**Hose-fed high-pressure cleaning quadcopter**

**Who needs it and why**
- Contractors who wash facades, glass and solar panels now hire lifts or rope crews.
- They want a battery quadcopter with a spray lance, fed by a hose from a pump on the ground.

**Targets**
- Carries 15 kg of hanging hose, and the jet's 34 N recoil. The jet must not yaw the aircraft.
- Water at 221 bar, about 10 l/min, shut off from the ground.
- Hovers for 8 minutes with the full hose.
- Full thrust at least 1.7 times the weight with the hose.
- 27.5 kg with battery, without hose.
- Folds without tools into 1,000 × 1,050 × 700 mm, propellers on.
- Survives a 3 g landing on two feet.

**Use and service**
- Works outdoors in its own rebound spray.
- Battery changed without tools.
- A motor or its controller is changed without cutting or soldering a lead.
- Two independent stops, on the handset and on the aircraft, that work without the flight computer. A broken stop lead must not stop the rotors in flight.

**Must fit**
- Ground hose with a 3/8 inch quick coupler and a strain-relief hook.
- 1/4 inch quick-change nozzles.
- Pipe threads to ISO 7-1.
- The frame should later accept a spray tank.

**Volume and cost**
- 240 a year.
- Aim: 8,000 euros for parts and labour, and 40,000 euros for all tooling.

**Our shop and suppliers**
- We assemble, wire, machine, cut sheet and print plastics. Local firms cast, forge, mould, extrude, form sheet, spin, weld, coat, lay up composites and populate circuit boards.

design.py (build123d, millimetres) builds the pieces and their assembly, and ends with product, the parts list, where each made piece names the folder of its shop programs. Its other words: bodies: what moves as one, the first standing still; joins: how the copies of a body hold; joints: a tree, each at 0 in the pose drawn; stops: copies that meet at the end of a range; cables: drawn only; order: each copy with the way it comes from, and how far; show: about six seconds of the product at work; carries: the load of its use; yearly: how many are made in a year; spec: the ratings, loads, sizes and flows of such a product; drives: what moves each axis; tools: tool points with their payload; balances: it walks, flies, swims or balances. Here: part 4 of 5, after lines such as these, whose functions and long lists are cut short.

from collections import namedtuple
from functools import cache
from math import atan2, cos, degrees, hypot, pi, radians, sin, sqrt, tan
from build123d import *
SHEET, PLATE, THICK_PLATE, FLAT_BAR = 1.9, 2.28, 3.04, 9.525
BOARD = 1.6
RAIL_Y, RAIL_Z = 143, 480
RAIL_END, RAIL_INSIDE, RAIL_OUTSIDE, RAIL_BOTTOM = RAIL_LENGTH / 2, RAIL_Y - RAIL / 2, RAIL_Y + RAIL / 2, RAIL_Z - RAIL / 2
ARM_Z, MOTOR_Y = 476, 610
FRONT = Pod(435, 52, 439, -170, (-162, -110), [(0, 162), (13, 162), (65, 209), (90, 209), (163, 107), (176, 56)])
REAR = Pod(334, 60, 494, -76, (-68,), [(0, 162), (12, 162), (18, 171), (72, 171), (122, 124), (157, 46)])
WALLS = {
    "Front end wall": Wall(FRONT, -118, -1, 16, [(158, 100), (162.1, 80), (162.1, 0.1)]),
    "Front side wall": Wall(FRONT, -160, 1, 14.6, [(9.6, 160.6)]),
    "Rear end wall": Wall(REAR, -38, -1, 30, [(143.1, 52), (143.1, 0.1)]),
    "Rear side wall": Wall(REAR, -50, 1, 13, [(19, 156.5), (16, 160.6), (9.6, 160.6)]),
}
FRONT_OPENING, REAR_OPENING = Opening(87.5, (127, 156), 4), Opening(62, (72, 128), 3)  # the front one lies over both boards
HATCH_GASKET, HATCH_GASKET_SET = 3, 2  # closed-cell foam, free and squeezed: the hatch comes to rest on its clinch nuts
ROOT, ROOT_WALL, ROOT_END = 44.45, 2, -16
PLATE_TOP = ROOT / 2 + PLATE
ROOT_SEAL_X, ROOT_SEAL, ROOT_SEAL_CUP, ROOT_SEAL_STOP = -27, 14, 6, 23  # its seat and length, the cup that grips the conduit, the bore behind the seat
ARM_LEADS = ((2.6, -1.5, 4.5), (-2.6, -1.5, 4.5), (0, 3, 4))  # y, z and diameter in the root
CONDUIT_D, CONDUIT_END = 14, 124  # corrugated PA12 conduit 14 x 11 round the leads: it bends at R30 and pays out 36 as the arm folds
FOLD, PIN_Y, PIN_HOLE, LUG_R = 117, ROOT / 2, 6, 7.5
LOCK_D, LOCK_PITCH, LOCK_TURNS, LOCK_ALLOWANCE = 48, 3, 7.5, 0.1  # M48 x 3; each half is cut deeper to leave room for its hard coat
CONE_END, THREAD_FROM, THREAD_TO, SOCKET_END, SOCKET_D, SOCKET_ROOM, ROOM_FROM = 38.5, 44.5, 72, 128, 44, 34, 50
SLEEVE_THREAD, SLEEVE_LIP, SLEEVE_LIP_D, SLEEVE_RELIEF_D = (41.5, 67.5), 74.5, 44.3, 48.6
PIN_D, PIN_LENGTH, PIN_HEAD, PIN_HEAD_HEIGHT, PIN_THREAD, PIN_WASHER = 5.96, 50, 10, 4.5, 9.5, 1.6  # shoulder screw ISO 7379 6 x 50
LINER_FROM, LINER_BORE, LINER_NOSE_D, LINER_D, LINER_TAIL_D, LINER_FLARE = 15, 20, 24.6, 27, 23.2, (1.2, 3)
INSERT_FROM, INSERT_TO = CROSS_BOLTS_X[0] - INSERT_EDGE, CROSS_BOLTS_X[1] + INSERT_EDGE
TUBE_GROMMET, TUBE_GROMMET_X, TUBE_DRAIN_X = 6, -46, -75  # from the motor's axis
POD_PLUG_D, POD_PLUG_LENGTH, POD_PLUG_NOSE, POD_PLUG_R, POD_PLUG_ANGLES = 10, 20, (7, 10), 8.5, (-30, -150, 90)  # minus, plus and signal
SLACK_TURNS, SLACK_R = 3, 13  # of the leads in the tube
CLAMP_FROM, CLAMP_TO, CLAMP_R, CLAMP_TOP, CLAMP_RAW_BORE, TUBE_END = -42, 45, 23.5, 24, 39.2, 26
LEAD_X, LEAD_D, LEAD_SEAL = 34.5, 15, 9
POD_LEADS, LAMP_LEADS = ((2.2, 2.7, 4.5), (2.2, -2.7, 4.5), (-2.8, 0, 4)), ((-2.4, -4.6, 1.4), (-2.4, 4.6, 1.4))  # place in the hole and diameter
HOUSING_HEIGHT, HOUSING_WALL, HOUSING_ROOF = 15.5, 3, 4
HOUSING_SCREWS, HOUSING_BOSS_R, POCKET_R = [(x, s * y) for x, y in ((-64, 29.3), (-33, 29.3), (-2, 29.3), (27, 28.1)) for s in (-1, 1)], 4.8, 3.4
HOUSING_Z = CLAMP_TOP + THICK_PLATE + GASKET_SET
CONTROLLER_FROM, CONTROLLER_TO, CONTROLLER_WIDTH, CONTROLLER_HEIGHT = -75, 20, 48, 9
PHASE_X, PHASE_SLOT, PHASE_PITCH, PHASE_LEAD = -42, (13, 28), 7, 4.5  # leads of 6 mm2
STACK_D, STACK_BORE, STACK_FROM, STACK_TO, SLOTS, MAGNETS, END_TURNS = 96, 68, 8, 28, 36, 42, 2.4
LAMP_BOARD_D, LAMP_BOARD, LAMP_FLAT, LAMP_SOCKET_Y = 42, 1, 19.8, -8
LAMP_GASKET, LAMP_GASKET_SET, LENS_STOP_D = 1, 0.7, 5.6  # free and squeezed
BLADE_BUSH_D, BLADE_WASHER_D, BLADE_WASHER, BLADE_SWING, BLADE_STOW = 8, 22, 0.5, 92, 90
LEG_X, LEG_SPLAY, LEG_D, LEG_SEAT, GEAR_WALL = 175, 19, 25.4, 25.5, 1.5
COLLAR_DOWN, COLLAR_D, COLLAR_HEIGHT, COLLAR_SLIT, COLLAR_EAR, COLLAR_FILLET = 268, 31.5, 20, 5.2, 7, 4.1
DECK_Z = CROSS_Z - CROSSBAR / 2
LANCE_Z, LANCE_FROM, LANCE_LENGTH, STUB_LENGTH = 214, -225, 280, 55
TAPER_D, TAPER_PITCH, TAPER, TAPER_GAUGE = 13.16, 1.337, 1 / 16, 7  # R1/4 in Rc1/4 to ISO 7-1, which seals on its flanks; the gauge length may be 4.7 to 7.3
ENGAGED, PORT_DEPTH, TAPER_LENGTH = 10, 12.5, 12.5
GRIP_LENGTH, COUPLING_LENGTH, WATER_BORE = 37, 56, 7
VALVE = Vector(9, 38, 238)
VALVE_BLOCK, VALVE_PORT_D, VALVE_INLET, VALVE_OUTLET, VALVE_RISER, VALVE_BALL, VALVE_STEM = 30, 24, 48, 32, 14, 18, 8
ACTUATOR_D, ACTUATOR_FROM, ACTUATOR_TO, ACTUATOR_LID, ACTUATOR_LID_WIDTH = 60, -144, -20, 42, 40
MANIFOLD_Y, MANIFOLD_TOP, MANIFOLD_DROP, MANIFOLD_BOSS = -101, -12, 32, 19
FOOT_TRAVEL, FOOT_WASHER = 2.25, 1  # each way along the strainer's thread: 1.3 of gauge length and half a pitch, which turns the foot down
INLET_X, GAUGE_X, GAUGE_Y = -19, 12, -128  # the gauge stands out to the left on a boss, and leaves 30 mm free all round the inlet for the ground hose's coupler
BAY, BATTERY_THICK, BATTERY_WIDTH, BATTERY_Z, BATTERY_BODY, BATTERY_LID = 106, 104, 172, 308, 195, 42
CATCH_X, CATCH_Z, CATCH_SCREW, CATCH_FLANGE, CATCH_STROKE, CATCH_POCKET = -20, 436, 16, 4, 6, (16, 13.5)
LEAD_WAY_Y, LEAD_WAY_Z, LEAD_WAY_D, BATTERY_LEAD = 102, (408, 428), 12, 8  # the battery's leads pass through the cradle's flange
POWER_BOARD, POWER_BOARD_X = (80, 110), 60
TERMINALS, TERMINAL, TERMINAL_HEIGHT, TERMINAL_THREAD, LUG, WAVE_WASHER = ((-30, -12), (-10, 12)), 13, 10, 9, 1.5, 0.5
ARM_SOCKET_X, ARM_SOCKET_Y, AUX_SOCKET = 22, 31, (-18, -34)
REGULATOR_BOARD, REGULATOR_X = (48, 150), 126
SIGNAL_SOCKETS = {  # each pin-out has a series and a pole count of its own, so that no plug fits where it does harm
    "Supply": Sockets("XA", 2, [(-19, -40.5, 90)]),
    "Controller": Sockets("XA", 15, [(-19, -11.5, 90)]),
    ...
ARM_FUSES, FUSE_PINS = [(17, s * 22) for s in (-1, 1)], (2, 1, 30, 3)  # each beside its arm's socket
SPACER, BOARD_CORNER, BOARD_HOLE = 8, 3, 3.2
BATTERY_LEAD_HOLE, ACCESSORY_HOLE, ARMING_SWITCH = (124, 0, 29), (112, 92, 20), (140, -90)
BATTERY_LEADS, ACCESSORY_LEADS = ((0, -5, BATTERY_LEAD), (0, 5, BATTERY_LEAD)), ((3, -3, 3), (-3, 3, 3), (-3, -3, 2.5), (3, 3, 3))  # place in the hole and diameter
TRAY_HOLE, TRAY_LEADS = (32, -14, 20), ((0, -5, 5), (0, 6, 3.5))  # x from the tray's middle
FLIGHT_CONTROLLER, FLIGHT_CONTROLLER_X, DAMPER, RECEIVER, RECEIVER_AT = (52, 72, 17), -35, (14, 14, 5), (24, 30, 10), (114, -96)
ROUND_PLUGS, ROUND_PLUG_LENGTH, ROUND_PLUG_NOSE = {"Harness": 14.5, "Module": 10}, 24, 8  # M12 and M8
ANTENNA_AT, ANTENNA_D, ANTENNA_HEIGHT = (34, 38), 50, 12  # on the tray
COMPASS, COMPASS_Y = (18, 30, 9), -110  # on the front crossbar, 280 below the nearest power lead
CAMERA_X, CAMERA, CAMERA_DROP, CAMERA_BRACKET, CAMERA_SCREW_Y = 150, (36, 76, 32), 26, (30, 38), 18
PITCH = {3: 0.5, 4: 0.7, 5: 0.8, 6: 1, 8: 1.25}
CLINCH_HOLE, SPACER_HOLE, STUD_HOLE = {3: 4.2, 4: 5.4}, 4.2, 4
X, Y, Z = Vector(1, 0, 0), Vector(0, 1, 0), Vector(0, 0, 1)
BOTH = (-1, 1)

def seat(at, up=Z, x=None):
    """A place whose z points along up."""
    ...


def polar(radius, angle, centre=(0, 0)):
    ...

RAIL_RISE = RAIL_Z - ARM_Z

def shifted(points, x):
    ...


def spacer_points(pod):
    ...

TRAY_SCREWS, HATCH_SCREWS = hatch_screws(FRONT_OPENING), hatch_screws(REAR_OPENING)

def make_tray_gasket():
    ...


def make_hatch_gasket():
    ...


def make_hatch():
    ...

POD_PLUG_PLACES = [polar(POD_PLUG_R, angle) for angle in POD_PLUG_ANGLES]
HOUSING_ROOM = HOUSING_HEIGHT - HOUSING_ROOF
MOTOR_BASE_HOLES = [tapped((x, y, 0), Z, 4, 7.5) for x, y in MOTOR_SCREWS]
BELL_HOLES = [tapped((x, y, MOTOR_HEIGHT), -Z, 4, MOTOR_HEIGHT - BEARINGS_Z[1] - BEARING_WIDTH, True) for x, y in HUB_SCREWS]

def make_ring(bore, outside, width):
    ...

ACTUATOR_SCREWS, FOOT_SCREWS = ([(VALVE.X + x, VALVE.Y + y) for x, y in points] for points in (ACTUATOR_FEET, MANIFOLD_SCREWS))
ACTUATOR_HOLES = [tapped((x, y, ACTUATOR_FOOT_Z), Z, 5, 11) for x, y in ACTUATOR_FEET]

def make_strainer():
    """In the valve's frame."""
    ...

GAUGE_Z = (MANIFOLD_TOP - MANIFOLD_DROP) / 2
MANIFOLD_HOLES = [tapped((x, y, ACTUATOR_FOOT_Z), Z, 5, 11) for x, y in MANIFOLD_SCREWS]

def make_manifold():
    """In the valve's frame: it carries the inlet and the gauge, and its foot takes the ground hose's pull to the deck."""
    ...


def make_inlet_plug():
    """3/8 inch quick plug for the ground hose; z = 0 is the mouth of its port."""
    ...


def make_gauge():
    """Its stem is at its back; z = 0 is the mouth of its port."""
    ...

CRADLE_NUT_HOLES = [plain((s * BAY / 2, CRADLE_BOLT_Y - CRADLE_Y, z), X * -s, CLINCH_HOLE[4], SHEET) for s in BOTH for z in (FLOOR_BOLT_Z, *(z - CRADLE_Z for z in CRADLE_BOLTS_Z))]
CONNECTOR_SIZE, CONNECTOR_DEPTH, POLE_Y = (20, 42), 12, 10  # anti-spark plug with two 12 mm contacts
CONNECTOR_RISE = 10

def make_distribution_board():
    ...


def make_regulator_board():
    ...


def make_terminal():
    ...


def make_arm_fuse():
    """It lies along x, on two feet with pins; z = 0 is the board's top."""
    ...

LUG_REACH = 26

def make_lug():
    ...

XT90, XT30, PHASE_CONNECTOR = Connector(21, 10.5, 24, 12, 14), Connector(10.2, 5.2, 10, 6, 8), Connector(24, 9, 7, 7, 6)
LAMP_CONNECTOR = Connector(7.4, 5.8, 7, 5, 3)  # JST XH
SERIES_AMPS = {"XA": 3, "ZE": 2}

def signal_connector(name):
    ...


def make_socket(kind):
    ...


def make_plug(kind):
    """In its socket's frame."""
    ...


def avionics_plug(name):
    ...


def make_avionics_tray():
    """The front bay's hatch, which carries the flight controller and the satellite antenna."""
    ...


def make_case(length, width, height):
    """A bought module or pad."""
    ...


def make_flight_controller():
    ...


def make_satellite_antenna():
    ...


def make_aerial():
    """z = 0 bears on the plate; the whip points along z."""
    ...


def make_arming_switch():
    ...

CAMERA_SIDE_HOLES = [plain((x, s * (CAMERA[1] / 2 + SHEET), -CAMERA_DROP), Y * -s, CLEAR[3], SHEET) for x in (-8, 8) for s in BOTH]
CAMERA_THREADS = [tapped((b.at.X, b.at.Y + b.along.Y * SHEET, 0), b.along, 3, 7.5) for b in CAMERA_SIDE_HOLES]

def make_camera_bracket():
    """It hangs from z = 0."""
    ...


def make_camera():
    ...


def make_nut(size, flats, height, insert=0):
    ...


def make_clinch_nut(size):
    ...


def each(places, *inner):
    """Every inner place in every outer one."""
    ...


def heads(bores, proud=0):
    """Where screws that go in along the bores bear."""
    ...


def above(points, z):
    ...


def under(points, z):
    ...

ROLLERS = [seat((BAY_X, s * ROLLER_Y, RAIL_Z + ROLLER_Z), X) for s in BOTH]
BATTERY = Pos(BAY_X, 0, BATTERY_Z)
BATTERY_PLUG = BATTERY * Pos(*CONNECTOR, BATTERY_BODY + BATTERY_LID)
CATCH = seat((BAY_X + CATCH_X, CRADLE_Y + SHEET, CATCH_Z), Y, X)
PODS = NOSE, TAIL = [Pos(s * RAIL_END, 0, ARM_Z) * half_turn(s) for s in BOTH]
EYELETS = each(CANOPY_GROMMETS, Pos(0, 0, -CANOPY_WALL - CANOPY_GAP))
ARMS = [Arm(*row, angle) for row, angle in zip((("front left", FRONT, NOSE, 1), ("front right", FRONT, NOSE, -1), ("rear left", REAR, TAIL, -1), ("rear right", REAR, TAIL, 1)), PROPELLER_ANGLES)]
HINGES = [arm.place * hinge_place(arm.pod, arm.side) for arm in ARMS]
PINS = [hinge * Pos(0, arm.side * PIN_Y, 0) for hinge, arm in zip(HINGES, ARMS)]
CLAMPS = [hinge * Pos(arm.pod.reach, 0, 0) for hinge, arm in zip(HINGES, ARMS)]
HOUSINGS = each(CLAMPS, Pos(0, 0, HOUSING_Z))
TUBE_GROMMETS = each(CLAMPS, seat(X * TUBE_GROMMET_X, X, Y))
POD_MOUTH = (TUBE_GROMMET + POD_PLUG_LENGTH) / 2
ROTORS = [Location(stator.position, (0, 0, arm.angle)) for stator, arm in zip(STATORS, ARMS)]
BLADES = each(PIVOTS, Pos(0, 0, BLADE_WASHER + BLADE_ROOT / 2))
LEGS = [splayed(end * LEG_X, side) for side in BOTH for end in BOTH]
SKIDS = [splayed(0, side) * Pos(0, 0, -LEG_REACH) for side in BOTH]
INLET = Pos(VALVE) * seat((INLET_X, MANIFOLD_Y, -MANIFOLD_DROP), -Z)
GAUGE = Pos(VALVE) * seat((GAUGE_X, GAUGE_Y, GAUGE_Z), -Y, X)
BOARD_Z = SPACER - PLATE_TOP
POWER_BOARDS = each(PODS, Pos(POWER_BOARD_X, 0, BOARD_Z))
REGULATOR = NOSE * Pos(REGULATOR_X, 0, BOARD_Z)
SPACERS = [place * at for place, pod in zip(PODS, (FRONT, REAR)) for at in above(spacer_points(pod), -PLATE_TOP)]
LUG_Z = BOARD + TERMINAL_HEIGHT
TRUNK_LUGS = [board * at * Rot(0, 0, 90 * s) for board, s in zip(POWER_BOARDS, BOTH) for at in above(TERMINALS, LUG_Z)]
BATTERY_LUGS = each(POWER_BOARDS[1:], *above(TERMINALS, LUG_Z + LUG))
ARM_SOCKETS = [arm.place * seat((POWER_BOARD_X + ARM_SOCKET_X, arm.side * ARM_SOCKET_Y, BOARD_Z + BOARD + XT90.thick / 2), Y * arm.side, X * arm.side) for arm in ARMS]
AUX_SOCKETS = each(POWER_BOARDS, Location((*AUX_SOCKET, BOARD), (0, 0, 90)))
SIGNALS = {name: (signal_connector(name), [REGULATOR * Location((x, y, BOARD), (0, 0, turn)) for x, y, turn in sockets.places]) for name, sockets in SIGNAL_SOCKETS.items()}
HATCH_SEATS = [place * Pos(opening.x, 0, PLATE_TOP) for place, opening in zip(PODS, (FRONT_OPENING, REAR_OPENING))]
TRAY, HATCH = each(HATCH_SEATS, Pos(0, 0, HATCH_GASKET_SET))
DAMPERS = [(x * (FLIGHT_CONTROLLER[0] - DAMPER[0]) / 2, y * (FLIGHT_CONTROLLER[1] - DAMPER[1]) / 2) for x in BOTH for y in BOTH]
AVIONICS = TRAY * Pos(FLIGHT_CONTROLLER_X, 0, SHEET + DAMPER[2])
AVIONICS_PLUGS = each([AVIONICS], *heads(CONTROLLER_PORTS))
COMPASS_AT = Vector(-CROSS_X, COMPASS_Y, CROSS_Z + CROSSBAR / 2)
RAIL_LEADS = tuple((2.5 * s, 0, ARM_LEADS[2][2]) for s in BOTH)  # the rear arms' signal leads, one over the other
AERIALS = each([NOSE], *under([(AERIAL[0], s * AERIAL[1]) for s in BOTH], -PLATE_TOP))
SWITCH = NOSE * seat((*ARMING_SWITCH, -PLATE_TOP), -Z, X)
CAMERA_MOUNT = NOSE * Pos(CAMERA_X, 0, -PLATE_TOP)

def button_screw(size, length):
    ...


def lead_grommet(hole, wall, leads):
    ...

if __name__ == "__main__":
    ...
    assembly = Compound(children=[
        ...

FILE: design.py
        *[at * button_screw(5, 12) for at in under(ACTUATOR_SCREWS, DECK_Z)],  # Actuator screw
        Pos(VALVE) * make_strainer(),  # Strainer-1
        Pos(VALVE) * make_manifold(),  # Strainer head-1
        INLET * make_inlet_plug(),  # Inlet plug-1
        GAUGE * make_gauge(),  # Gauge-1
        *[at * make_ring(5.3, 10, FOOT_WASHER) for at in under(FOOT_SCREWS, DECK_Z)],  # Strainer washer
        *[at * button_screw(5, 14) for at in under(FOOT_SCREWS, DECK_Z - FOOT_WASHER)],  # Strainer screw
        *[at * make_ring(3, SPACER_HOLE, SPACER) for at in SPACERS],  # Standoff
        *[at * button_screw(3, 8) for at in each(SPACERS, Pos(0, 0, SPACER + BOARD))],  # Board screw
        *[at * make_distribution_board() for at in POWER_BOARDS],  # Distribution board
        *[at * make_terminal() for at in each(POWER_BOARDS, *above(TERMINALS, BOARD))],  # Power terminal
        *[at * make_lug() for at in TRUNK_LUGS + BATTERY_LUGS],  # Cable lug
        *[at * make_ring(6.4, 12, WAVE_WASHER) for at in each(TRUNK_LUGS[:2] + BATTERY_LUGS, Pos(0, 0, LUG))],  # Terminal washer
        *[at * button_screw(6, 10) for at in each(TRUNK_LUGS[:2] + BATTERY_LUGS, Pos(0, 0, LUG + WAVE_WASHER))],  # Terminal screw
        *[at * make_socket(XT90) for at in ARM_SOCKETS],  # Arm power socket
        *[at * make_plug(XT90) for at in ARM_SOCKETS],  # Arm power plug
        *[at * make_arm_fuse() for at in each(POWER_BOARDS, *above(ARM_FUSES, BOARD))],  # Arm fuse
        *[at * make_socket(XT30) for at in AUX_SOCKETS],  # Auxiliary socket
        AUX_SOCKETS[0] * make_plug(XT30),  # Auxiliary plug-1
        REGULATOR * make_regulator_board(),  # Regulator board-1
        *[at * make_socket(SIGNALS["Arm signal"][0]) for at in SIGNALS["Arm signal"][1]],  # Arm signal socket
        *[at * make_plug(SIGNALS["Arm signal"][0]) for at in SIGNALS["Arm signal"][1]],  # Arm signal plug
        *[at * make_socket(SIGNALS["Controller"][0]) for at in SIGNALS["Controller"][1]],  # Controller socket
        *[at * make_plug(SIGNALS["Controller"][0]) for at in SIGNALS["Controller"][1]],  # Controller plug
        *[at * make_socket(SIGNALS["Video"][0]) for at in SIGNALS["Video"][1]],  # Video socket
        *[at * make_plug(SIGNALS["Video"][0]) for at in SIGNALS["Video"][1]],  # Video plug
        *[at * make_socket(SIGNALS["Actuator"][0]) for at in SIGNALS["Actuator"][1]],  # Actuator socket
        *[at * make_plug(SIGNALS["Actuator"][0]) for at in SIGNALS["Actuator"][1]],  # Actuator plug
        *[at * make_socket(SIGNALS["CAN bus"][0]) for at in SIGNALS["CAN bus"][1]],  # CAN bus socket
        *[at * make_plug(SIGNALS["CAN bus"][0]) for at in SIGNALS["CAN bus"][1]],  # CAN bus plug
        *[at * make_socket(SIGNALS["Supply"][0]) for at in SIGNALS["Supply"][1]],  # Supply socket
        *[at * make_plug(SIGNALS["Supply"][0]) for at in SIGNALS["Supply"][1]],  # Supply plug
        *[at * make_socket(SIGNALS["Stop"][0]) for at in SIGNALS["Stop"][1]],  # Stop socket
        *[at * make_plug(SIGNALS["Stop"][0]) for at in SIGNALS["Stop"][1]],  # Stop plug
        TAIL * Pos(*BATTERY_LEAD_HOLE[:2], -ROOT / 2) * lead_grommet(BATTERY_LEAD_HOLE[2], PLATE, BATTERY_LEADS),  # Battery lead grommet-1
        NOSE * Pos(*ACCESSORY_HOLE[:2], -ROOT / 2) * lead_grommet(ACCESSORY_HOLE[2], PLATE, ACCESSORY_LEADS),  # Accessory grommet-1
        TRAY * make_avionics_tray(),  # Avionics tray-1
        TRAY * Pos(*TRAY_HOLE[:2], SHEET) * lead_grommet(TRAY_HOLE[2], SHEET, TRAY_LEADS),  # Tray grommet-1
        *[at * make_clinch_nut(4) for at in each(HATCH_SEATS[:1], *above(TRAY_SCREWS, 0))],  # Tray nut
        *[at * button_screw(4, 6) for at in each([TRAY], *above(TRAY_SCREWS, SHEET))],  # Tray screw
        HATCH_SEATS[0] * make_tray_gasket(),  # Tray gasket-1
        HATCH_SEATS[1] * make_hatch_gasket(),  # Hatch gasket-1
        HATCH * make_hatch(),  # Hatch-1
        *[at * make_clinch_nut(4) for at in each(HATCH_SEATS[1:], *above(HATCH_SCREWS, 0))],  # Hatch nut
        *[at * button_screw(4, 6) for at in each([HATCH], *above(HATCH_SCREWS, SHEET))],  # Hatch screw
        *[at * make_case(*DAMPER) for at in each([AVIONICS], *above(DAMPERS, -DAMPER[2]))],  # Damper
        AVIONICS * make_flight_controller(),  # Flight controller-1
        AVIONICS_PLUGS[0] * avionics_plug("Harness"),  # Harness plug-1
        *[at * avionics_plug("Module") for at in AVIONICS_PLUGS[1:]],  # Module plug
        TRAY * Pos(*ANTENNA_AT, SHEET) * make_satellite_antenna(),  # Satellite antenna-1
        Pos(COMPASS_AT) * make_case(*COMPASS),  # Compass-1
        NOSE * Pos(*RECEIVER_AT, -ROOT / 2) * make_case(*RECEIVER),  # Receiver-1
        *[at * make_aerial() for at in AERIALS],  # Aerial
        *[at * make_nut(6, 10, 3) for at in each(AERIALS, seat(Z * -PLATE, -Z))],  # Aerial nut
        SWITCH * make_arming_switch(),  # Arming switch-1
        SWITCH * seat(Z * -PLATE, -Z) * make_nut(12, 14, 2.5),  # Switch nut-1
        CAMERA_MOUNT * make_camera_bracket(),  # Camera bracket-1
        *[at * make_clinch_nut(4) for at in each([CAMERA_MOUNT], *above([(0, s * CAMERA_SCREW_Y) for s in BOTH], PLATE))],  # Bracket nut
        *[at * button_screw(4, 6) for at in each([CAMERA_MOUNT], *under([(0, s * CAMERA_SCREW_Y) for s in BOTH], -SHEET))],  # Bracket screw
        CAMERA_MOUNT * Pos(0, 0, -CAMERA_DROP) * make_camera(),  # Camera-1
        *[at * button_screw(3, 8) for at in each([CAMERA_MOUNT], *heads(CAMERA_SIDE_HOLES))],  # Camera screw
    ])


# ---------------------------------------------------------------- pieces

ALLOY, EXTRUSION, SHEET_ALLOY, STAINLESS = "aluminium 6061-T6", "aluminium 6063-T6", "aluminium 5052-H32", "stainless steel 304"
BLACK, DARK_STEEL = "black anodised", "blackened stainless steel"


def made(material, finish, *pieces, **more):
    return {piece: {"folder": piece.lower().replace(" ", "_"), "material": material, "finish": finish, **more} for piece in pieces}


def standard(name, *pieces, finish="stainless steel", material="stainless steel A2"):
    return {piece: {"bought": name, "material": material, "finish": finish} for piece in pieces}


def bought(name, material, finish, grams, *threads, **more):
    return {"bought": name, "material": material, "finish": finish, "grams": grams, **({"threads": list(threads)} if threads else {}), **more}


def thread(male, d, pitch, at, along, length):
    return {"male": male, "d": d, "pitch": pitch, "from": Vector(at), "to": Vector(at) + along * length}


def pipe_thread(at, along, male=False):
    return thread(male, TAPER_D, TAPER_PITCH, at, along, ENGAGED if male else PORT_DEPTH)


def tapped_threads(bores):
    return [thread(False, b.tap, PITCH[b.tap], b.at, b.along, b.tap_depth) for b in bores]


MOTOR = "brushless outrunner motor 9620, 100 rpm/V, 14S, 4.7 kW peak, with a keyed 120 A plug in its base"
PACK = "lithium battery pack 14S 28 Ah 51.8 V in a hard case, with protection board, thermistor and 250 A fuse"
MOTOR_VALVE = "motorised ball valve Rc1/4, 350 bar, with relief valve and an actuator 12 V 8 W 4 N m that has limit switches and shuts when its supply drops"
HOSE = "pressure hose DN6 EN 857 2SC, 400 bar, with crimped M22 nut on an O-ring nipple and Rc1/4 swivel elbow"
STRAINER, NOZZLE, COUPLING = "line strainer R1/4, 280 bar, with two-port head and foot", "fan nozzle 1.1 mm with 1/4 inch quick coupler Rc1/4, 280 bar", "quick coupling 1/4 inch, Rc1/4, 280 bar"
PLUNGER = "spring latch with flange, knob and a bevelled bolt 10 x 12, 6 mm stroke, 8 to 14 N"

PIECES = {
    **made(EXTRUSION, BLACK, "Left rail", "Right rail", "Crush tube", "Front root tube", "Rear root tube", "Motor clamp", "Crossbar", "Deck bar"),
    **made(ALLOY, BLACK, "Rail plug", "Tank clip", "Battery guide", "Bulkhead", "Canopy post", "Root block", "Hinge root", "Tube insert", "Controller housing", "Leg socket", "Leg", "Skid", "Leg collar",
           "Lance saddle", "Lance cap", "Front lower plate", "Front upper plate", "Rear lower plate", "Rear upper plate", "Controller cover", "Deck"),
    **made(ALLOY, BLACK, "Hinge socket", threads=[thread(True, LOCK_D, LOCK_PITCH, X * THREAD_FROM, X, THREAD_TO - THREAD_FROM)]),
    **made(ALLOY, BLACK, "Lock sleeve", threads=[thread(False, LOCK_D, LOCK_PITCH, X * SLEEVE_THREAD[0], X, SLEEVE_THREAD[1] - SLEEVE_THREAD[0])]),
    **made(SHEET_ALLOY, BLACK, "Cradle side", "Cradle floor", "Avionics tray", "Hatch", "Camera bracket"),
    **made("aluminium 7075-T6", "aluminium", "Hub", "Hub cap"),
    **made("stainless steel 303", "stainless steel", "Blade bush", "Roller pin", "Friction thimble"),
    **made(STAINLESS, "stainless steel", "Lance", threads=[pipe_thread((0, 0, 0), Z, True), pipe_thread(Z * LANCE_LENGTH, -Z, True)]),
    **made(STAINLESS, "stainless steel", "Lance stub", threads=[pipe_thread((0, 0, 0), Z, True), pipe_thread(Z * STUB_LENGTH, -Z, True)]),
    **made("phosphor bronze", "bronze", "Hinge bush"),
    **made("brass C360", "brass", "Roller"),
    **made("acetal (POM)", "black plastic", "Cable liner"),
    **made("ASA", "#e3cf08 plastic", "Front canopy", "Rear canopy"),
    **made("ASA", "black plastic", *WALLS),
    **made("PC", "clear", "Lamp lens"),
    **made("PA6-GF30", "black plastic", "Tee"),
    **made("rubber EPDM", "black rubber", "Skid cap", "Battery pad", "Tube grommet"),
    **made("silicone", "black rubber", "Blade pad"),
    **made("foam", "black rubber", "Lamp gasket", "Housing gasket", "Hatch gasket", "Tray gasket"),
    **made("FR4", "green", "Distribution board", "Regulator board"),
    **made("FR4", "yellow", "Lamp board"),
    **standard("ISO7380 M3x8", "Board screw", "Camera screw"),
    **standard("ISO7380 M3x10", "Controller screw"),
    **standard("ISO7380 M4x6", "Anti-turn screw", "Vent screw", "Bracket screw", "Tray screw", "Hatch screw"),
    **standard("ISO7380 M4x8", "Floor screw"),
    **standard("ISO7380 M4x10", "Plug screw", "Lower plate screw", "Upper plate screw", "Cover screw", "Deck bar bolt", "Saddle screw"),
    **standard("ISO7380 M4x12", "Deck bolt"),
    **standard("ISO7380 M4x14", "Canopy screw"),
    **standard("ISO7380 M4x30", "Hub screw"),
    **standard("ISO7380 M4x35", "Skid bolt", finish=DARK_STEEL),
    **standard("ISO7380 M4x40", "Leg bolt", "Tee bolt", finish=DARK_STEEL),
    **standard("ISO7380 M4x45", "Clip screw", "Guide screw"),
    **standard("ISO7380 M5x8", "Crossbar screw"),
    **standard("ISO7380 M5x12", "Actuator screw"),
    **standard("ISO7380 M5x14", "Strainer screw"),
    **standard("ISO7380 M5x20", "Blade screw"),
    **standard("ISO7380 M6x10", "Terminal screw"),
    **standard("ISO7380 M8x14", "Eye screw"),
    **standard("ISO4762 M3x8", "Lamp screw"),
    **standard("ISO4762 M3x10", "Housing screw"),
    **standard("ISO4762 M3x12", "Roller screw"),
    **standard("ISO4762 M4x10", "Cross bolt"),
    **standard("ISO4762 M4x14", "Front cradle screw"),
    **standard("ISO4762 M4x16", "Pinch screw", finish=DARK_STEEL),
    **standard("ISO4762 M4x20", "Collar screw", "Lance cap screw"),
    **standard("ISO4762 M4x25", "Rear cradle screw"),
    **standard("ISO4762 M4x50", "Core bolt", finish=DARK_STEEL),
    **standard("ISO4762 M4x55", "Root bolt"),
    **standard("ISO4762 M5x14", "Socket screw"),
    **standard("ISO4762 M5x20", "Bulkhead screw"),
    **standard("ISO10642 M4x10", "Motor screw"),
    **standard("ISO10511 M4", "Catch nut", "Root nut", "Core nut", "Leg nut", "Tee nut", "Skid nut", "Deck bar nut", "Deck nut", finish=DARK_STEEL),
    **standard("ISO7040 M5", "Pin nut"),
    **standard("ISO7089 M5", "Strainer washer"),
    **standard("ISO7089 M6", "Pin washer"),
    **standard("DIN137 M6", "Terminal washer"),
    **standard("ISO4035 M6", "Aerial nut"),
    **standard("CLINCH M4", "Clinch nut", "Bracket nut", "Tray nut", "Hatch nut"),
    **standard("STUD M4x12", "Catch stud"),
    **standard("STANDOFF M3x8", "Standoff"),
    **standard("ORING 43.5x2", "Sleeve ring", finish="black rubber", material="rubber NBR"),
    "Front arm tube": bought("carbon fibre tube 40 x 37 x 393, cut and drilled", "carbon fibre", "black plastic", 110),
    "Rear arm tube": bought("carbon fibre tube 40 x 37 x 448, cut and drilled", "carbon fibre", "black plastic", 126),
    "Hinge pin": bought("shoulder screw ISO 7379 6 x 50, M5", "stainless steel", "stainless steel", 15, thread(True, 5, PITCH[5], Z * -PIN_LENGTH, -Z, PIN_THREAD)),
    "Friction spring": bought("stack of six disc springs DIN 2093 A 12.5, 5.1 high when free, 1350 N at 4.4", "stainless steel", "stainless steel", 3),
    "Root pin": bought("spring pin ISO 8752 4 x 10", "stainless steel", "stainless steel", 0.6),
    "Root seal": bought("slit, ribbed conduit seal 25 x 14, for a conduit of 14 with three leads of 4 to 4.5", "rubber EPDM", "black rubber", 6),
    "Motor carrier": bought(MOTOR, "aluminium", BLACK, 110, *tapped_threads(MOTOR_BASE_HOLES)),
    "Motor stator": bought(MOTOR, "electrical steel", "steel", 328),
    "Motor winding": bought(MOTOR, "copper", "copper", 184),
    "Motor bearing outer ring": bought(MOTOR, "steel", "steel", 6),
    "Motor bearing inner ring": bought(MOTOR, "steel", "steel", 5),
    "Motor preload washer": bought(MOTOR, "steel", "steel", 0.3),
    "Motor shaft": bought(MOTOR, "steel", "steel", 35),
    "Motor magnets": bought(MOTOR, "neodymium", "nickel", 43),
    "Motor flux ring": bought(MOTOR, "mild steel", "black paint", 88),
    "Motor bell": bought(MOTOR, "aluminium", BLACK, 80, *tapped_threads(BELL_HOLES)),
    "Speed controller": bought("potted speed controller 14S 120 A peak, with a motor socket and short supply, signal and lamp leads that end in plugs", "epoxy", "black plastic", 110),
    "Clockwise blade": bought("folding propeller blade 34 x 11 inch, clockwise", "carbon-filled nylon", "#2a2a2c plastic", 85),
    "Anticlockwise blade": bought("folding propeller blade 34 x 11 inch, anticlockwise", "carbon-filled nylon", "#2a2a2c plastic", 85),
    "Blade washer": bought("PTFE washer 8.2 x 22 x 0.5", "PTFE", "white plastic", 0.4),
    "Battery": bought(PACK, "aluminium", "#a9a9a6 paint", 7150),
    "Battery lid": bought(PACK, "ABS", "#e4e2dc plastic", 540),
    "Battery handle": bought(PACK, "TPE", "#85888a plastic", 60),
    "Battery plug": bought("anti-spark battery plug QS12, 250 A, 500 A for 10 s", "PA6", "#d9731a plastic", 60),
    "Catch body": bought(PLUNGER, "steel", "blackened steel", 45),
    "Catch pin": bought(PLUNGER, "steel", "black plastic", 15),
    "Valve body": bought(MOTOR_VALVE, "brass", "brass", 420, pipe_thread(Y * -VALVE_INLET, Y), thread(True, 22, 1.5, (0, VALVE_OUTLET, VALVE_RISER), Z, 12)),
    "Valve ball": bought(MOTOR_VALVE, "stainless steel", "stainless steel", 45),
    "Valve actuator": bought(MOTOR_VALVE, "aluminium", "black paint", 480, *tapped_threads(ACTUATOR_HOLES)),
    "Actuator lid": bought(MOTOR_VALVE, "ABS", "#b9b5ac plastic", 40),
    "Cable tie": bought("cable tie 7 x 300", "PA6", "white plastic", 3, flexible=True),
    "Strainer": bought(STRAINER, "brass", "#a51f2b paint", 115, pipe_thread(Y * -VALVE_INLET, Y, True)),
    "Strainer head": bought(STRAINER, "brass", "black paint", 265, pipe_thread((INLET_X, MANIFOLD_Y, -MANIFOLD_DROP), Z), pipe_thread((GAUGE_X, GAUGE_Y, GAUGE_Z), Y), *tapped_threads(MANIFOLD_HOLES)),
    "Inlet plug": bought("quick plug 3/8 inch, R1/4, 280 bar", "brass", "brass", 45, pipe_thread((0, 0, 0), -Z, True)),
    "Gauge": bought("pressure gauge 40 mm, 400 bar, R1/4 at its back", "stainless steel", "#77777a paint", 95, pipe_thread((0, 0, 0), -Z, True)),
    "Hose": bought(HOSE, "rubber NBR", "#2a62b0 plastic", 170),
    "Hose nut": bought(HOSE, "brass", "black plastic", 60, thread(False, 22, 1.5, (0, 0, 0), Z, 12)),
    "Hose ferrule": bought(HOSE, "stainless steel", "stainless steel", 40, pipe_thread((0, 0, 0), Z)),
    "Lance grip": bought("lance socket Rc1/4 with grip, 280 bar", "brass", "black plastic", 55, pipe_thread((0, 0, 0), Z), pipe_thread(Z * GRIP_LENGTH, -Z)),
    "Nozzle": bought(NOZZLE, "stainless steel", "#b3182a plastic", 15),
    "Nozzle coupler": bought(NOZZLE, "brass", "brass", 55, pipe_thread((0, 0, 0), Z)),
    "Lance coupler": bought(COUPLING, "brass", "brass", 55, pipe_thread((0, 0, 0), Z)),
    "Quick plug": bought(COUPLING, "brass", "brass", 30, pipe_thread((0, 0, 0), Z)),
    "Hose eye": bought("eye nut DIN 582 M8", "stainless steel", "stainless steel", 50, thread(False, 8, PITCH[8], (0, 0, 0), Z, 10)),
    "Canopy grommet": bought("grommet 5 x 7, panel 2", "rubber EPDM", "#8c8c88 rubber", 0.5),
    "Canopy eyelet": bought("flanged grommet eyelet 4.1 x 5 x 6.5", "stainless steel", "stainless steel", 0.6),
    "Battery lead grommet": bought("slit strain-relief grommet 29, for two leads of 8, panel 2.3", "rubber EPDM", "black rubber", 4),
    "Cradle grommet": bought("slit strain-relief grommet 12, for a lead of 8, panel 2", "rubber EPDM", "black rubber", 0.8),
    "Accessory grommet": bought("slit strain-relief grommet 20, for four leads of 2.5 to 3, panel 2.3", "rubber EPDM", "black rubber", 2.5),
    "Tray grommet": bought("slit strain-relief grommet 20, for two leads of 3.5 and 5, panel 2", "rubber EPDM", "black rubber", 2.5),
    "Bulkhead bush": bought("cable bush 18 x 20 x 9.5", "rubber EPDM", "black rubber", 0.8),
    "Blanking plug": bought("blanking plug 4.5", "rubber EPDM", "black rubber", 0.2),
    "Signal bush": bought("slit, ribbed cable seal 20 x 8, for two leads of 4", "rubber EPDM", "black rubber", 2.5),
    "Lead bush": bought("slit, ribbed cable seal 15 x 9, for five leads of 1.4 to 4.5", "rubber EPDM", "black rubber", 1.2),
    "Phase bush": bought("panel seal 13 x 28 x 4 for the motor plug", "silicone", "black rubber", 0.7),
    "Phase plug": bought(MOTOR, "PA6", "yellow plastic", 7),
    **{f"Pod power {half}": bought(f"sealed single-pole {half} 6 mm with bayonet lock, 120 A", "PA6", "black plastic", 5) for half in ("socket", "plug")},
    **{f"Pod signal {half}": bought(f"{half} M8, 5 poles, keyed, with screw lock, IP67", "PA6", "black plastic", 4) for half in ("socket", "plug")},
    "Harness plug": bought("plug M12, 17 poles, keyed, with screw lock, IP67", "PA6", "black plastic", 12),
    "Module plug": bought("plug M8, 8 poles, keyed, with screw lock, IP67", "PA6", "black plastic", 4),
    "Power terminal": bought("press-fit terminal M6, 25 pins, 250 A", "brass", "tin", 13, thread(False, 6, PITCH[6], Z * TERMINAL_HEIGHT, -Z, TERMINAL_THREAD)),
    "Cable lug": bought("cable lug 16 mm2, M6", "copper", "tin", 6),
    "Arm power socket": bought("socket XT90PW, 90 A, 120 A for 10 s", "PA6", "yellow plastic", 9),
    "Arm power plug": bought("plug XT90, 90 A, 120 A for 10 s", "PA6", "yellow plastic", 8),
    "Arm fuse": bought("board-mounted fuse 10 x 38, 70 A, 170 V DC, breaks 10 kA", "epoxy", "white plastic", 10),
    "Auxiliary socket": bought("socket XT30, 15 A", "PA6", "yellow plastic", 1),
    "Auxiliary plug": bought("plug XT30, 15 A", "PA6", "yellow plastic", 1),
    **{f"{name} {half}": bought(f"latching {half} JST {series}, {poles} poles, {SERIES_AMPS[series]} A", "PA6", "white plastic", 0.15 * poles)
       for name, (series, poles, _) in SIGNAL_SOCKETS.items() for half in ("socket", "plug")},
    **{f"Lamp {half}": bought(f"{half} JST XH, 2 poles, 3 A", "PA6", "white plastic", 0.3) for half in ("socket", "plug")},
    "Damper": bought("adhesive damping pad 14 x 14 x 5", "foam", "grey plastic", 0.5),
    "Flight controller": bought("flight controller 5 V 3 W with inertial sensors and barometer, IP67, with one M12 and two M8 sockets", "aluminium", "black paint", 90),
    "Satellite antenna": bought("satellite receiver 5 V 0.4 W, self-adhesive", "ABS", "black plastic", 32),
    "Compass": bought("potted compass module 5 V 0.1 W, CAN bus, IP67", "ABS", "black plastic", 8),
    "Receiver": bought("radio receiver and video link 2.4 GHz, 5 V 2 W, with a changeover relay that rests at run and that the handset pulls to stop, self-adhesive", "ABS", "black plastic", 15),
    "Aerial": bought("whip aerial 2.4 GHz, M6 stud", "TPE", "black plastic", 9, thread(True, 6, 1, (0, 0, 0), -Z, 8)),
    "Arming switch": bought("sealed latching push switch 12 mm, changeover, 24 V 2 A", "stainless steel", "stainless steel", 9, thread(True, 12, 0.75, (0, 0, 0), -Z, 12)),
    "Switch nut": bought("panel nut M12 x 0.75", "brass", "nickel", 1.2, thread(False, 12, 0.75, (0, 0, 0), Z, 2.5)),
    "Camera": bought("camera 720p with two lamps, 12 V 8 W", "aluminium", "black paint", 85, *tapped_threads(CAMERA_THREADS)),
}


# ---------------------------------------------------------------- bodies and joints

def one(piece, k=0):
    return f"{piece}-{k + 1}"


def batch(piece, size=1, k=0):
    """The k-th batch of a piece's copies."""
    return [one(piece, k * size + n) for n in range(size)]


def batches(counts, k):
    return [copy for piece, size in counts.items() for copy in batch(piece, size, k)]


def axes(place):
    plane = Plane(place)
    return plane.x_dir, plane.y_dir, plane.z_dir


def by_pod(piece, k):
    return one(f"{'Front' if k < 2 else 'Rear'} {piece}", k % 2)


def blade(k, n):
    return one("Clockwise blade" if ARMS[k].side > 0 else "Anticlockwise blade", k // 2 * 2 + n)


def harness_halves(k):
    return [one("Pod power plug", 2 * k), one("Pod power socket", 2 * k + 1), one("Pod signal socket", k)]


def pod_halves(k):
    return [one("Pod power socket", 2 * k), one("Pod power plug", 2 * k + 1), one("Pod signal plug", k)]


STATOR_PARTS = {"Motor carrier": 1, "Motor stator": 1, "Motor winding": 1, "Motor bearing outer ring": 2, "Phase plug": 1}
ROTOR_PARTS = {"Motor bell": 1, "Motor flux ring": 1, "Motor magnets": 1, "Motor shaft": 1, "Motor bearing inner ring": 2, "Motor preload washer": 1}
HUB_PARTS = {"Hub": 1, "Hub cap": 1, "Hub screw": 4, "Blade bush": 2, "Blade washer": 4, "Blade pad": 2, "Blade screw": 2}
POD_CONNECTOR_PARTS = {"Pod power socket": 2, "Pod power plug": 2, "Pod signal socket": 1, "Pod signal plug": 1}

ARM_PARTS = {"Hinge socket": 1, "Hinge bush": 2, "Tube insert": 1, "Cable liner": 1, "Cross bolt": 4, "Tube grommet": 1, "Motor clamp": 1, "Pinch screw": 2, "Anti-turn screw": 1, "Vent screw": 1, "Controller cover": 1,
             "Cover screw": 4, "Housing gasket": 1, "Controller housing": 1, "Housing screw": len(HOUSING_SCREWS), "Speed controller": 1, "Controller screw": 4, "Motor screw": 4, "Lamp gasket": 1,
             "Lamp board": 1, "Lamp socket": 1, "Lamp plug": 1, "Lamp lens": 1, "Lamp screw": 2, "Lead bush": 1, "Phase bush": 1, **POD_CONNECTOR_PARTS, **STATOR_PARTS}
PACK_PARTS = ["Battery-1", "Battery lid-1", "Battery handle-1"]
UNLOCKED = 360 * LOCK_TURNS


def stowed(k):
    """The settings at which an arm may fold: the sleeve screwed back, and the blades turned so that they come to lie along the rails."""
    arm = ARMS[k]
    turn = ((180 if arm.pod is REAR else 0) - arm.side * FOLD + 90 - arm.angle) * -arm.side % 360
    return {f"{arm.name} lock": UNLOCKED, f"{arm.name} rotor": round(turn), f"{arm.name} blade 1": -BLADE_STOW, f"{arm.name} blade 2": BLADE_STOW}


def joint(name, kind, on, moves, place, axis, **more):
    return {"name": name, "type": kind, "on": on, "moves": moves, "at": place.position, "axis": axis, **more}


BODIES = {"frame": [], "battery": PACK_PARTS, "plug": ["Battery plug-1"], "catch": ["Catch pin-1"], "ball": ["Valve ball-1"], "left roller": ["Roller-1"], "right roller": ["Roller-2"]}
JOINTS = [
    joint("valve", "hinge", "frame", "ball", Pos(VALVE), X, range=[0, 90]),
    joint("catch", "slide", "frame", "catch", CATCH, Y, range=[0, CATCH_STROKE]),
    joint("battery", "slide", "frame", "battery", BATTERY, Z, range=[0, BATTERY_BODY + 10], comes_out=True, after={"catch": CATCH_STROKE}, holds_by="hand"),
    joint("plug", "slide", "battery", "plug", BATTERY_PLUG, Z, range=[0, CONNECTOR_DEPTH + 5], loose=True),
    *(joint(name, "hinge", "frame", name, at, X) for name, at in zip(("left roller", "right roller"), ROLLERS)),
]
STOPS = [{"joint": "battery", "at": 0, "between": ["Battery-1", "Battery pad-1"]}, *({"joint": "catch", "at": at, "between": ["Catch pin-1", "Catch body-1"]} for at in (0, CATCH_STROKE))]
DRIVES = [{"joint": "valve", "by": ["Valve actuator-1", "Valve ball-1"], "rated": 4, "peak": 6, "speed": 45, "brake": False}]
# Screws that have no lock nut or wave washer are set with threadlocker, and the taper pipe threads are wound with PTFE tape and drawn up with a spanner; neither is a piece
JOINS = [
    # nuts, standoffs and studs are clinched into their sheets
    *([one("Clinch nut", n), one("Cradle side", n // len(CRADLE_NUT_HOLES)), "press"] for n in range(2 * len(CRADLE_NUT_HOLES))),
    *([one("Standoff", n), "Front lower plate-1" if n < len(spacer_points(FRONT)) else "Rear lower plate-1", "press"] for n in range(len(SPACERS))),
    *([copy, sheet, "press"] for piece, count, sheet in (("Catch stud", 2, "Cradle side-2"), ("Bracket nut", 2, "Front lower plate-1"),
                                                       ("Tray nut", len(TRAY_SCREWS), "Front upper plate-1"), ("Hatch nut", len(HATCH_SCREWS), "Rear upper plate-1"))
      for copy in batch(piece, count)),
    *([one("Bulkhead bush", n), one("Bulkhead", n), "press"] for n in range(2)),  # filled with silicone round the trunk
    *([one("Signal bush", n), one("Bulkhead", n), "press"] for n in range(2)),
    # plugs and blocks are bedded in gap-filling epoxy, which takes up their play and shuts the way round them
    *([one("Rail plug", n), ("Left rail-1", "Right rail-1")[n // 2], "glue"] for n in range(4)),
    *([one("Root block", n), by_pod("root tube", k), "glue"] for n, k in enumerate((0, 0, 1, 1, 2, 3))),
    *([copy, f"{name.split()[0]} lower plate-1", "glue"] for name in WALLS for copy in batch(name, 2)),  # with the sealant that is also laid along the bay's other seams
    *([plug, "Bulkhead-1", "press"] for plug in batch("Blanking plug", 4)),
    *([grommet, "Cradle side-2", "press"] for grommet in batch("Cradle grommet", 2)), ["Tray grommet-1", "Avionics tray-1", "press"],
    ["Battery lead grommet-1", "Rear lower plate-1", "press"], ["Accessory grommet-1", "Front lower plate-1", "press"],
    *([one("Canopy eyelet", n), one("Canopy grommet", n), "press"] for n in range(len(EYELETS))),
    *([pad, "Cradle floor-1", "glue"] for pad in batch("Battery pad", 2)),
    *([pad, other, "glue"] for pad in batch("Damper", 4) for other in ("Avionics tray-1", "Flight controller-1")),
    ["Satellite antenna-1", "Avionics tray-1", "glue"], ["Compass-1", "Crossbar-1", "glue"], ["Receiver-1", "Front lower plate-1", "glue"], ["Cable tie-1", "Valve actuator-1", "tie"],
    ["Nozzle-1", "Nozzle coupler-1", "snap"], ["Quick plug-1", "Lance coupler-1", "snap"],  # balls under a sliding collar lock them
    # valve, strainer and battery each come as one unit, which its maker has screwed or moulded together
    ["Actuator lid-1", "Valve actuator-1", "glue"], ["Strainer head-1", "Strainer-1", "solder"], ["Battery lid-1", "Battery-1", "glue"], ["Battery handle-1", "Battery lid-1", "glue"],
    ["Hose-1", "Hose nut-1", "crimp"], ["Hose-1", "Hose ferrule-1", "crimp"], ["Lance cap-1", "Lance-1", "clamp"], ["Lance cap-2", "Lance stub-2", "clamp"],
    *([one("Power terminal", n), one("Distribution board", n // 2), "press"] for n in range(4)),
    *([one("Auxiliary socket", n), one("Distribution board", n), "solder"] for n in range(2)),
    *([one("Arm fuse", n), one("Distribution board", n // 2), "solder"] for n in range(4)),
    ["Auxiliary plug-1", "Auxiliary socket-1", "press"],  # all plugs hold by their sprung contacts; latches, bayonets and locking rings are left off
    *([plug, "Flight controller-1", "press"] for plug in ("Harness plug-1", *batch("Module plug", 2))),
    *([one(f"Pod {name} plug", n), one(f"Pod {name} socket", n), "press"] for name, count in (("power", 8), ("signal", 4)) for n in range(count)),
    *(join for name, sockets in SIGNAL_SOCKETS.items() for n in range(len(sockets.places))
      for join in ([one(f"{name} socket", n), "Regulator board-1", "solder"], [one(f"{name} plug", n), one(f"{name} socket", n), "press"])),
    *([one("Root pin", n), core, "press"] for n, core in enumerate([*batch("Root block", 4), "Root block-5", "Hinge root-3", "Root block-6", "Hinge root-4"])),
    *([one("Leg collar", n), one("Leg", n), "clamp"] for n in range(4)),
    *([one("Skid cap", n), one("Skid", n // 2), "press"] for n in range(4)),  # stretched on over wet adhesive
]

for k, arm in enumerate(ARMS):
    name, tube, socket, sleeve = arm.name, by_pod("arm tube", k), one("Hinge socket", k), one("Lock sleeve", k)
    BODIES |= {f"{name} arm": [tube, *batches(ARM_PARTS, k)], f"{name} sleeve": [sleeve, one("Sleeve ring", k)], f"{name} rotor": batches(ROTOR_PARTS | HUB_PARTS, k)}
    JOINTS += [
        joint(f"{name} fold", "hinge", "frame", f"{name} arm", PINS[k], Z * arm.side, range=[0, FOLD], after=stowed(k), holds_by=[one("Friction thimble", k), one("Hinge bush", 2 * k + (arm.side > 0))]),
        joint(f"{name} lock", "screw", f"{name} arm", f"{name} sleeve", HINGES[k], axes(HINGES[k])[0], pitch=LOCK_PITCH, range=[0, UNLOCKED], holds_by=[one("Sleeve ring", k), socket]),
        joint(f"{name} rotor", "hinge", f"{name} arm", f"{name} rotor", ROTORS[k], Z * -arm.side),
    ]
    STOPS += [*({"joint": f"{name} fold", "at": at, "between": [socket, one("Hinge root", k)]} for at in (0, FOLD)),
              {"joint": f"{name} lock", "at": 0, "between": [sleeve, one("Hinge root", k)]}, {"joint": f"{name} lock", "at": UNLOCKED, "between": [sleeve, one("Cross bolt", 4 * k)]}]
    # 0.25 N m for each millimetre of the 96 mm stator's height; with the whole hose the rear rotors hover at 4.9 N m and the front ones at 4.6
    DRIVES += [{"joint": f"{name} rotor", "by": [one("Motor stator", k), one("Motor magnets", k)], "rated": 5, "peak": 9, "speed": 4300 * 6, "brake": False}]
    JOINS += [[tube, socket, "glue"], [one("Motor clamp", k), tube, "clamp"], [one("Tube grommet", k), tube, "press"], *([bush, socket, "press"] for bush in batch("Hinge bush", 2, k)),
              [one("Lead bush", k), one("Controller cover", k), "press"], [one("Tube insert", k), tube, "glue"], [one("Hinge root", k), by_pod("root tube", k), "glue"],
              *([half, one("Tube grommet", k), "press"] for half in harness_halves(k)),
              [one("Phase bush", k), one("Controller housing", k), "press"], [one("Phase plug", k), one("Speed controller", k), "press"],
              [one("Root seal", k), one("Hinge root", k), "press"],
              *([one("Lamp gasket", k), one(piece, k), "glue"] for piece in ("Lamp board", "Lamp lens")),
              [one("Lamp socket", k), one("Lamp board", k), "solder"], [one("Lamp plug", k), one("Lamp socket", k), "press"],
              [one("Arm power socket", k), one("Distribution board", k // 2), "solder"], [one("Arm power plug", k), one("Arm power socket", k), "press"]]
    for n in range(2):
        pivot = f"{name} blade {n + 1}"
        BODIES[pivot] = [blade(k, n)]
        JOINTS += [joint(pivot, "hinge", f"{name} rotor", pivot, BLADES[2 * k + n], Z, range=[-BLADE_SWING, BLADE_SWING], holds_by=[one("Blade washer", 4 * k + 2 * n + 1), blade(k, n)])]
        STOPS += [{"joint": pivot, "at": s * BLADE_SWING, "between": [blade(k, n), one("Hub", k)]} for s in BOTH]


# ---------------------------------------------------------------- cables

def cable(d, colour, *runs):
    """A cable through the corners of its runs (body, place, points), each rounded to three diameters."""
    corners = [(body, (place * Pos(*point)).position) for body, place, points in runs for point in points]
    ways = [(b - a).normalized() for (_, a), (_, b) in zip(corners, corners[1:])]
    through = [[*corners[0], ways[0]]]
    for (body, corner), before, after in zip(corners[1:], ways, ways[1:]):
        cut = 3.05 * d * tan(radians(before.get_angle(after)) / 2)
        through += [[body, corner - before * cut, before], [body, corner + after * cut, after]] if cut > 0.5 else [[body, corner, after]]
    return {"d": d, "finish": f"{colour} rubber", "through": [*through, [*corners[-1], ways[-1]]]}


WORLD = Pos()
BOARD_TOP = BOARD_Z + BOARD
BARREL_Z = BOARD_Z + LUG_Z + 4.2
CONTROLLER_Z = PLATE_TOP + HATCH_GASKET_SET + SHEET + DAMPER[2] + FLIGHT_CONTROLLER[2] / 2
LAMP_PLUG_X = CLAMP_TO + LAMP_GASKET_SET - LAMP_CONNECTOR.socket - LAMP_CONNECTOR.plug
RECEIVER_TOP = RECEIVER[2] - ROOT / 2
LUGS = shifted(TERMINALS, POWER_BOARD_X)


def from_signal(name, n, z):
    """Up out of a plug on the regulator board."""
    (x, y, _), kind = SIGNAL_SOCKETS[name].places[n], signal_connector(name)
    return [(REGULATOR_X + x, y, BOARD_TOP + kind.socket + kind.plug), (REGULATOR_X + x, y, z)]


def from_avionics(n, *more):
    """Out of a plug on the flight controller."""
    return ("frame", AVIONICS_PLUGS[n], [(0, 0, ROUND_PLUG_LENGTH + out) for out in (0, *more)])


def through_tray(n, z):
    x, y = FRONT_OPENING.x + TRAY_HOLE[0] + TRAY_LEADS[n][0], TRAY_HOLE[1] + TRAY_LEADS[n][1]
    return [(x, y, CONTROLLER_Z), (x, y, z)]


def battery_lead(n):
    s, (x, y), down, low = BOTH[n], LUGS[n], 172 - 14 * n, LEAD_WAY_Z[1 - n]
    plug, hole, z = BATTERY_PLUG.position + Y * POLE_Y * s, RAIL_END + BATTERY_LEAD_HOLE[0], ARM_Z + BARREL_Z + LUG
    loop = [(plug.X, plug.Y, 612), (down, LEAD_WAY_Y, 612), (down, LEAD_WAY_Y, low), (236 + 14 * n, LEAD_WAY_Y, low)]
    return cable(BATTERY_LEAD, "black", ("plug", WORLD, [plug + Z * CONNECTOR_RISE]),
                 ("frame", WORLD, [*loop, (hole, BATTERY_LEADS[n][1], low), (hole, BATTERY_LEADS[n][1], z), (RAIL_END + x + LUG_REACH, y, z)]))


def trunk(n):
    (x, y), z = LUGS[n], RAIL_RISE + 4.2 * BOTH[n]
    ends = [[(x, y + s * LUG_REACH, BARREL_Z), *([(x, s * 60, BARREL_Z), (25, s * 95, z)] if n else []), (24.5, s * RAIL_Y, z)] for s in BOTH]
    return cable(8, ("red", "black")[n], ("frame", TAIL, ends[1]), ("frame", NOSE, ends[0][::-1]))


def along_arm(k, n):
    """From the open end of an arm's root, through the fold, to its connector in the tube. There it lies in loose turns, which pay out as the arm folds or the connectors are drawn out."""
    body, start, corners = f"{ARMS[k].name} arm", INSERT_TO + 10, 4 * SLACK_TURNS + 1
    (y, z, _), back = ARM_LEADS[n], POD_MOUTH - POD_PLUG_LENGTH
    step = (ARMS[k].pod.reach + TUBE_GROMMET_X + back - 10 - start) / (corners + 1)
    slack = [(start + (turn + 1) * step, *polar(SLACK_R, POD_PLUG_ANGLES[n] + 90 * turn)) for turn in range(corners)]
    return [("frame", HINGES[k], [(ARMS[k].pod.root_end - 16, y, z), (ROOT_SEAL_X + ROOT_SEAL, y, z)]), (body, HINGES[k], [(LINER_FROM, y, z), (start, y, z), *slack]),
            (body, TUBE_GROMMETS[k], [(*POD_PLUG_PLACES[n], back - out) for out in (10, 0)])]


def pod_lead(k, n, colour, end_y):
    """From its connector, up through the cover's seal, into the speed controller."""
    body, (x, y, d), top = f"{ARMS[k].name} arm", POD_LEADS[n], HOUSING_Z + HOUSING_ROOM - 2.5
    return cable(d, colour, (body, TUBE_GROMMETS[k], [(*POD_PLUG_PLACES[n], POD_MOUTH + POD_PLUG_LENGTH + out) for out in (0, 15)]),
                 (body, CLAMPS[k], [(LEAD_X + x, y, POD_PLUG_PLACES[n][1]), (LEAD_X + x, y, top), (CONTROLLER_TO, end_y, top)]))


def arm_cables(k):
    arm, body, end = ARMS[k], f"{ARMS[k].name} arm", XT90.socket + XT90.plug
    power = [cable(4.5, colour, ("frame", ARM_SOCKETS[k], [(5 * s, 0, end), (5 * s, 0, end + 14 + 4 * s * arm.side)]), *along_arm(k, n))
             for n, (s, colour) in enumerate(zip(BOTH, ("black", "red")))]
    if arm.pod is FRONT:
        start = [("frame", NOSE, from_signal("Arm signal", 1 - k, 9))]
    else:
        z = RAIL_RISE + RAIL_LEADS[arm.side > 0][0]
        turn = [(16, -105, 13), (16, -62, 13), (50, -62, 13)] if arm.side < 0 else [(22, -105, 19), (22, 40, 19)]
        start = [("frame", NOSE, [*from_signal("Arm signal", k, 9 + 2 * k), (22, 60, 9 + 2 * k), (22, RAIL_Y, z)]), ("frame", TAIL, [(22, -RAIL_Y, z), *turn])]
    phases = [cable(PHASE_LEAD, "black", (body, HOUSINGS[k], [(PHASE_X, n * PHASE_PITCH, z) for z in (HOUSING_ROOM + PHASE_CONNECTOR.plug, HOUSING_HEIGHT + STACK_FROM - END_TURNS)]))
              for n in (-1, 0, 1)]
    lamp = [cable(d, colour, (body, CLAMPS[k], [(CONTROLLER_TO, 20 * s, HOUSING_Z + 3.5), (33, 16 * s, HOUSING_Z + 3.5), (LEAD_X + x, y, HOUSING_Z + 3.5), (LEAD_X + x, y, 12), (28, 7 * s, 3),
                                                (28, 1.25 * s, LAMP_SOCKET_Y), (LAMP_PLUG_X, 1.25 * s, LAMP_SOCKET_Y)])) for s, colour, (x, y, d) in zip(BOTH, ("red", "black"), LAMP_LEADS)]
    conduit = cable(CONDUIT_D, "black", ("frame", HINGES[k], [X * (ROOT_SEAL_X + ROOT_SEAL - inside) for inside in (ROOT_SEAL_CUP, 0)]), (body, HINGES[k], [X * LINER_FROM, X * CONDUIT_END]))
    pod = [pod_lead(k, n, colour, y) for n, (colour, y) in enumerate((("black", 9), ("red", -9), ("black", 0)))]
    return [*power, cable(ARM_LEADS[2][2], "black", *start, *along_arm(k, 2)), conduit, *pod, *phases, *lamp]


def through_accessory_hole(n, z, low):
    x, y, _ = ACCESSORY_LEADS[n]
    return [(ACCESSORY_HOLE[0] + x, ACCESSORY_HOLE[1] + y, height) for height in (z, low)]


CAMERA_Z = -PLATE_TOP - CAMERA_DROP
AUX_X, AUX_Y = POWER_BOARD_X + AUX_SOCKET[0], AUX_SOCKET[1]
LID_Z = VALVE.Z + ACTUATOR_LID - 6
CABLES = [
    *(cable(8, colour, ("battery", BATTERY_PLUG, [(0, s * POLE_Y, -BATTERY_LID), (0, s * POLE_Y, -CONNECTOR_DEPTH)])) for s, colour in zip(BOTH, ("red", "black"))),
    *(battery_lead(n) for n in range(2)),
    *(trunk(n) for n in range(2)),
    *(lead for k in range(4) for lead in arm_cables(k)),
    cable(3.5, "red", ("frame", NOSE, [(AUX_X, AUX_Y, BOARD_TOP + XT30.socket + XT30.plug), (AUX_X, AUX_Y, 18), *from_signal("Supply", 0, 18)[::-1]])),
    cable(5, "grey", from_avionics(0), ("frame", NOSE, [*through_tray(0, 10.5), (52, -28, 10.5), (52, 14, 10.5), *from_signal("Controller", 0, 10.5)[::-1]])),  # its loop lets the tray be lifted
    cable(3.5, "grey", from_avionics(1), ("frame", NOSE, [*through_tray(1, 15), (140, -8, 15), (140, -50, 15), *((RECEIVER_AT[0] - 4, RECEIVER_AT[1] + 6, z) for z in (15, RECEIVER_TOP))])),
    cable(3, "black", ("frame", SWITCH, [(0, 0, -20)]), ("frame", NOSE, [(*ARMING_SWITCH, 12), *from_signal("Stop", 0, 12)[::-1]])),
    cable(2.5, "black", ("frame", NOSE, [*((RECEIVER_AT[0] + 1, RECEIVER_AT[1] - 2, z) for z in (RECEIVER_TOP, 6)), *from_signal("Stop", 1, 6)[::-1]])),
    cable(3, "black", from_avionics(2, 12), ("frame", TRAY, [(ANTENNA_AT[0] - ANTENNA_D / 2 - out, y, SHEET + ANTENNA_HEIGHT / 2) for out, y in ((14, 72), (14, ANTENNA_AT[1]), (0, ANTENNA_AT[1]))])),
    cable(3, "black", ("frame", NOSE, [*from_signal("CAN bus", 0, 14), *through_accessory_hole(3, 14, -44)]), ("frame", WORLD, [(-270, -92, 402), (-225, -84, 392)]),
          ("frame", LEGS[0], [(0, -LEG_D / 2 - 1.6, -down) for down in (90, 225)]), ("frame", Pos(COMPASS_AT), [(0, -COMPASS[1] / 2 - out, COMPASS[2] / 2) for out in (20, 0)])),
    *(cable(2, "black", ("frame", at, [(0, 0, -8), (0, 0, -43)]), ("frame", NOSE, [(RECEIVER_AT[0] + 7, RECEIVER_AT[1] + 9 * s, z) for z in (18.5, RECEIVER_TOP)])) for s, at in zip(BOTH, AERIALS)),
    cable(3, "black", ("frame", NOSE, [*from_signal("Video", 0, 6), *through_accessory_hole(0, 6, CAMERA_Z), (ACCESSORY_HOLE[0], 10, CAMERA_Z), (CAMERA_X - CAMERA[0] / 2, 10, CAMERA_Z)])),
    cable(3, "black", ("frame", NOSE, [*from_signal("Actuator", 0, 6), *through_accessory_hole(1, 6, -46)]),
          ("frame", WORLD, [(-285, -88, 397), (-269, -84, 368), (-251, -78, 356), (-225, -70, 371), (-193, -55, 396), (-173, -10, 383), (-171, 42, 314), (-152, 42, LID_Z), (VALVE.X + ACTUATOR_FROM, 42, LID_Z)])),
    cable(2.5, "black", ("frame", NOSE, [*from_signal("Actuator", 0, 10), *through_accessory_hole(2, 10, -42)]),
          ("frame", WORLD, [(-267, -80, 401), (-233, -70, 386), (-197, -50, 393), (-177, -8, 387), (-173, 46, 312), (-150, 46, LID_Z + 9), (-26, 46, LID_Z + 9), (27, 44, 298), (50, 40, 294),
                            (35, 36, LID_Z), (VALVE.X - 30, 36, LID_Z)])),
]


# ---------------------------------------------------------------- order of assembly

def put(way, travel, *copies, **more):
    return [{"put": [copy for item in copies for copy in ([item] if isinstance(item, str) else item)], "from": way, "travel": travel, **more}]


def first(*copies):
    return [{"put": put(Z, 0, *copies)[0]["put"]}]


def aside(name, way, travel, steps):
    return [{"group": name, "steps": steps}, *put(way, travel, f"@{name}")]


def both_ways(axis, travel, piece, size, k=0):
    """Two batches of a piece: one from against the axis, the next from along it."""
    return put(-axis, travel, batch(piece, size, 2 * k)) + put(axis, travel, batch(piece, size, 2 * k + 1))


def cradle_steps():
    steps = first("Cradle floor-1") + put(Z, 30, batch("Battery pad", 2))
    for k, s in enumerate(BOTH):
        steps += aside(f"cradle side {k + 1}", Z, 40, first(one("Cradle side", k)) + both_ways(X * -s, 10, "Clinch nut", 3, k) + (put(-Y, 20, batch("Catch stud", 2)) + put(X, 10, batch("Cradle grommet", 2))) * k)
    return (steps + both_ways(X, 20, "Floor screw", 2) + put(-X, 20, "Battery guide-1") + put(-X, 30, batch("Front cradle screw", 4)) + put(X, 120, batch("Roller pin", 2))
            + put(-X, 20, batch("Roller screw", 2)) + put(X, 120, batch("Roller", 2)) + put(X, 20, "Battery guide-2") + put(X, 20, batch("Roller screw", 2, 1))
            + put(Y, 40, "Catch body-1", "Catch pin-1") + put(Y, 40, batch("Catch nut", 2)))


def rail_steps(k, s):
    rail = (first(("Left rail-1", "Right rail-1")[k]) + put(Y * s, 40, batch("Crush tube", 4, k)) + both_ways(X, 80, "Rail plug", 1, k) + both_ways(Y, 20, "Plug screw", 2, 2 * k) + both_ways(-Y, 20, "Plug screw", 2, 2 * k + 1)
            + put(Y * -s, 20, one("Tank clip", k)) + put(Y * s, 50, batch("Clip screw", 2, k)))
    return aside(f"rail {k + 1}", Y * s, 40, rail) + put(Y * s, 50, batch("Guide screw", 2, k))


def gear_steps(k):
    _, across, up = axes(SKIDS[k])
    gear = (first(one("Skid", k)) + both_ways(X, 160, "Tee", 1, k) + put(across, 40, batch("Skid bolt", 2, k)) + put(-across, 10, batch("Skid nut", 2, k))
            + put(up, 50, batch("Leg", 2, k)) + put(across, 45, batch("Tee bolt", 2, k)) + put(-across, 10, batch("Tee nut", 2, k))
            + put(up, COLLAR_DOWN + 10, batch("Leg collar", 2, k)) + both_ways(X, 25, "Collar screw", 1, k) + both_ways(X * BOTH[k], 30, "Skid cap", 1, k))
    return (put(-Z, 30, batch("Leg socket", 2, k)) + put(-Z, 20, batch("Socket screw", 4, k)) + aside(f"gear {k + 1}", -up, 50, gear)
            + put(across, 45, batch("Leg bolt", 2, k)) + put(-across, 10, batch("Leg nut", 2, k)))
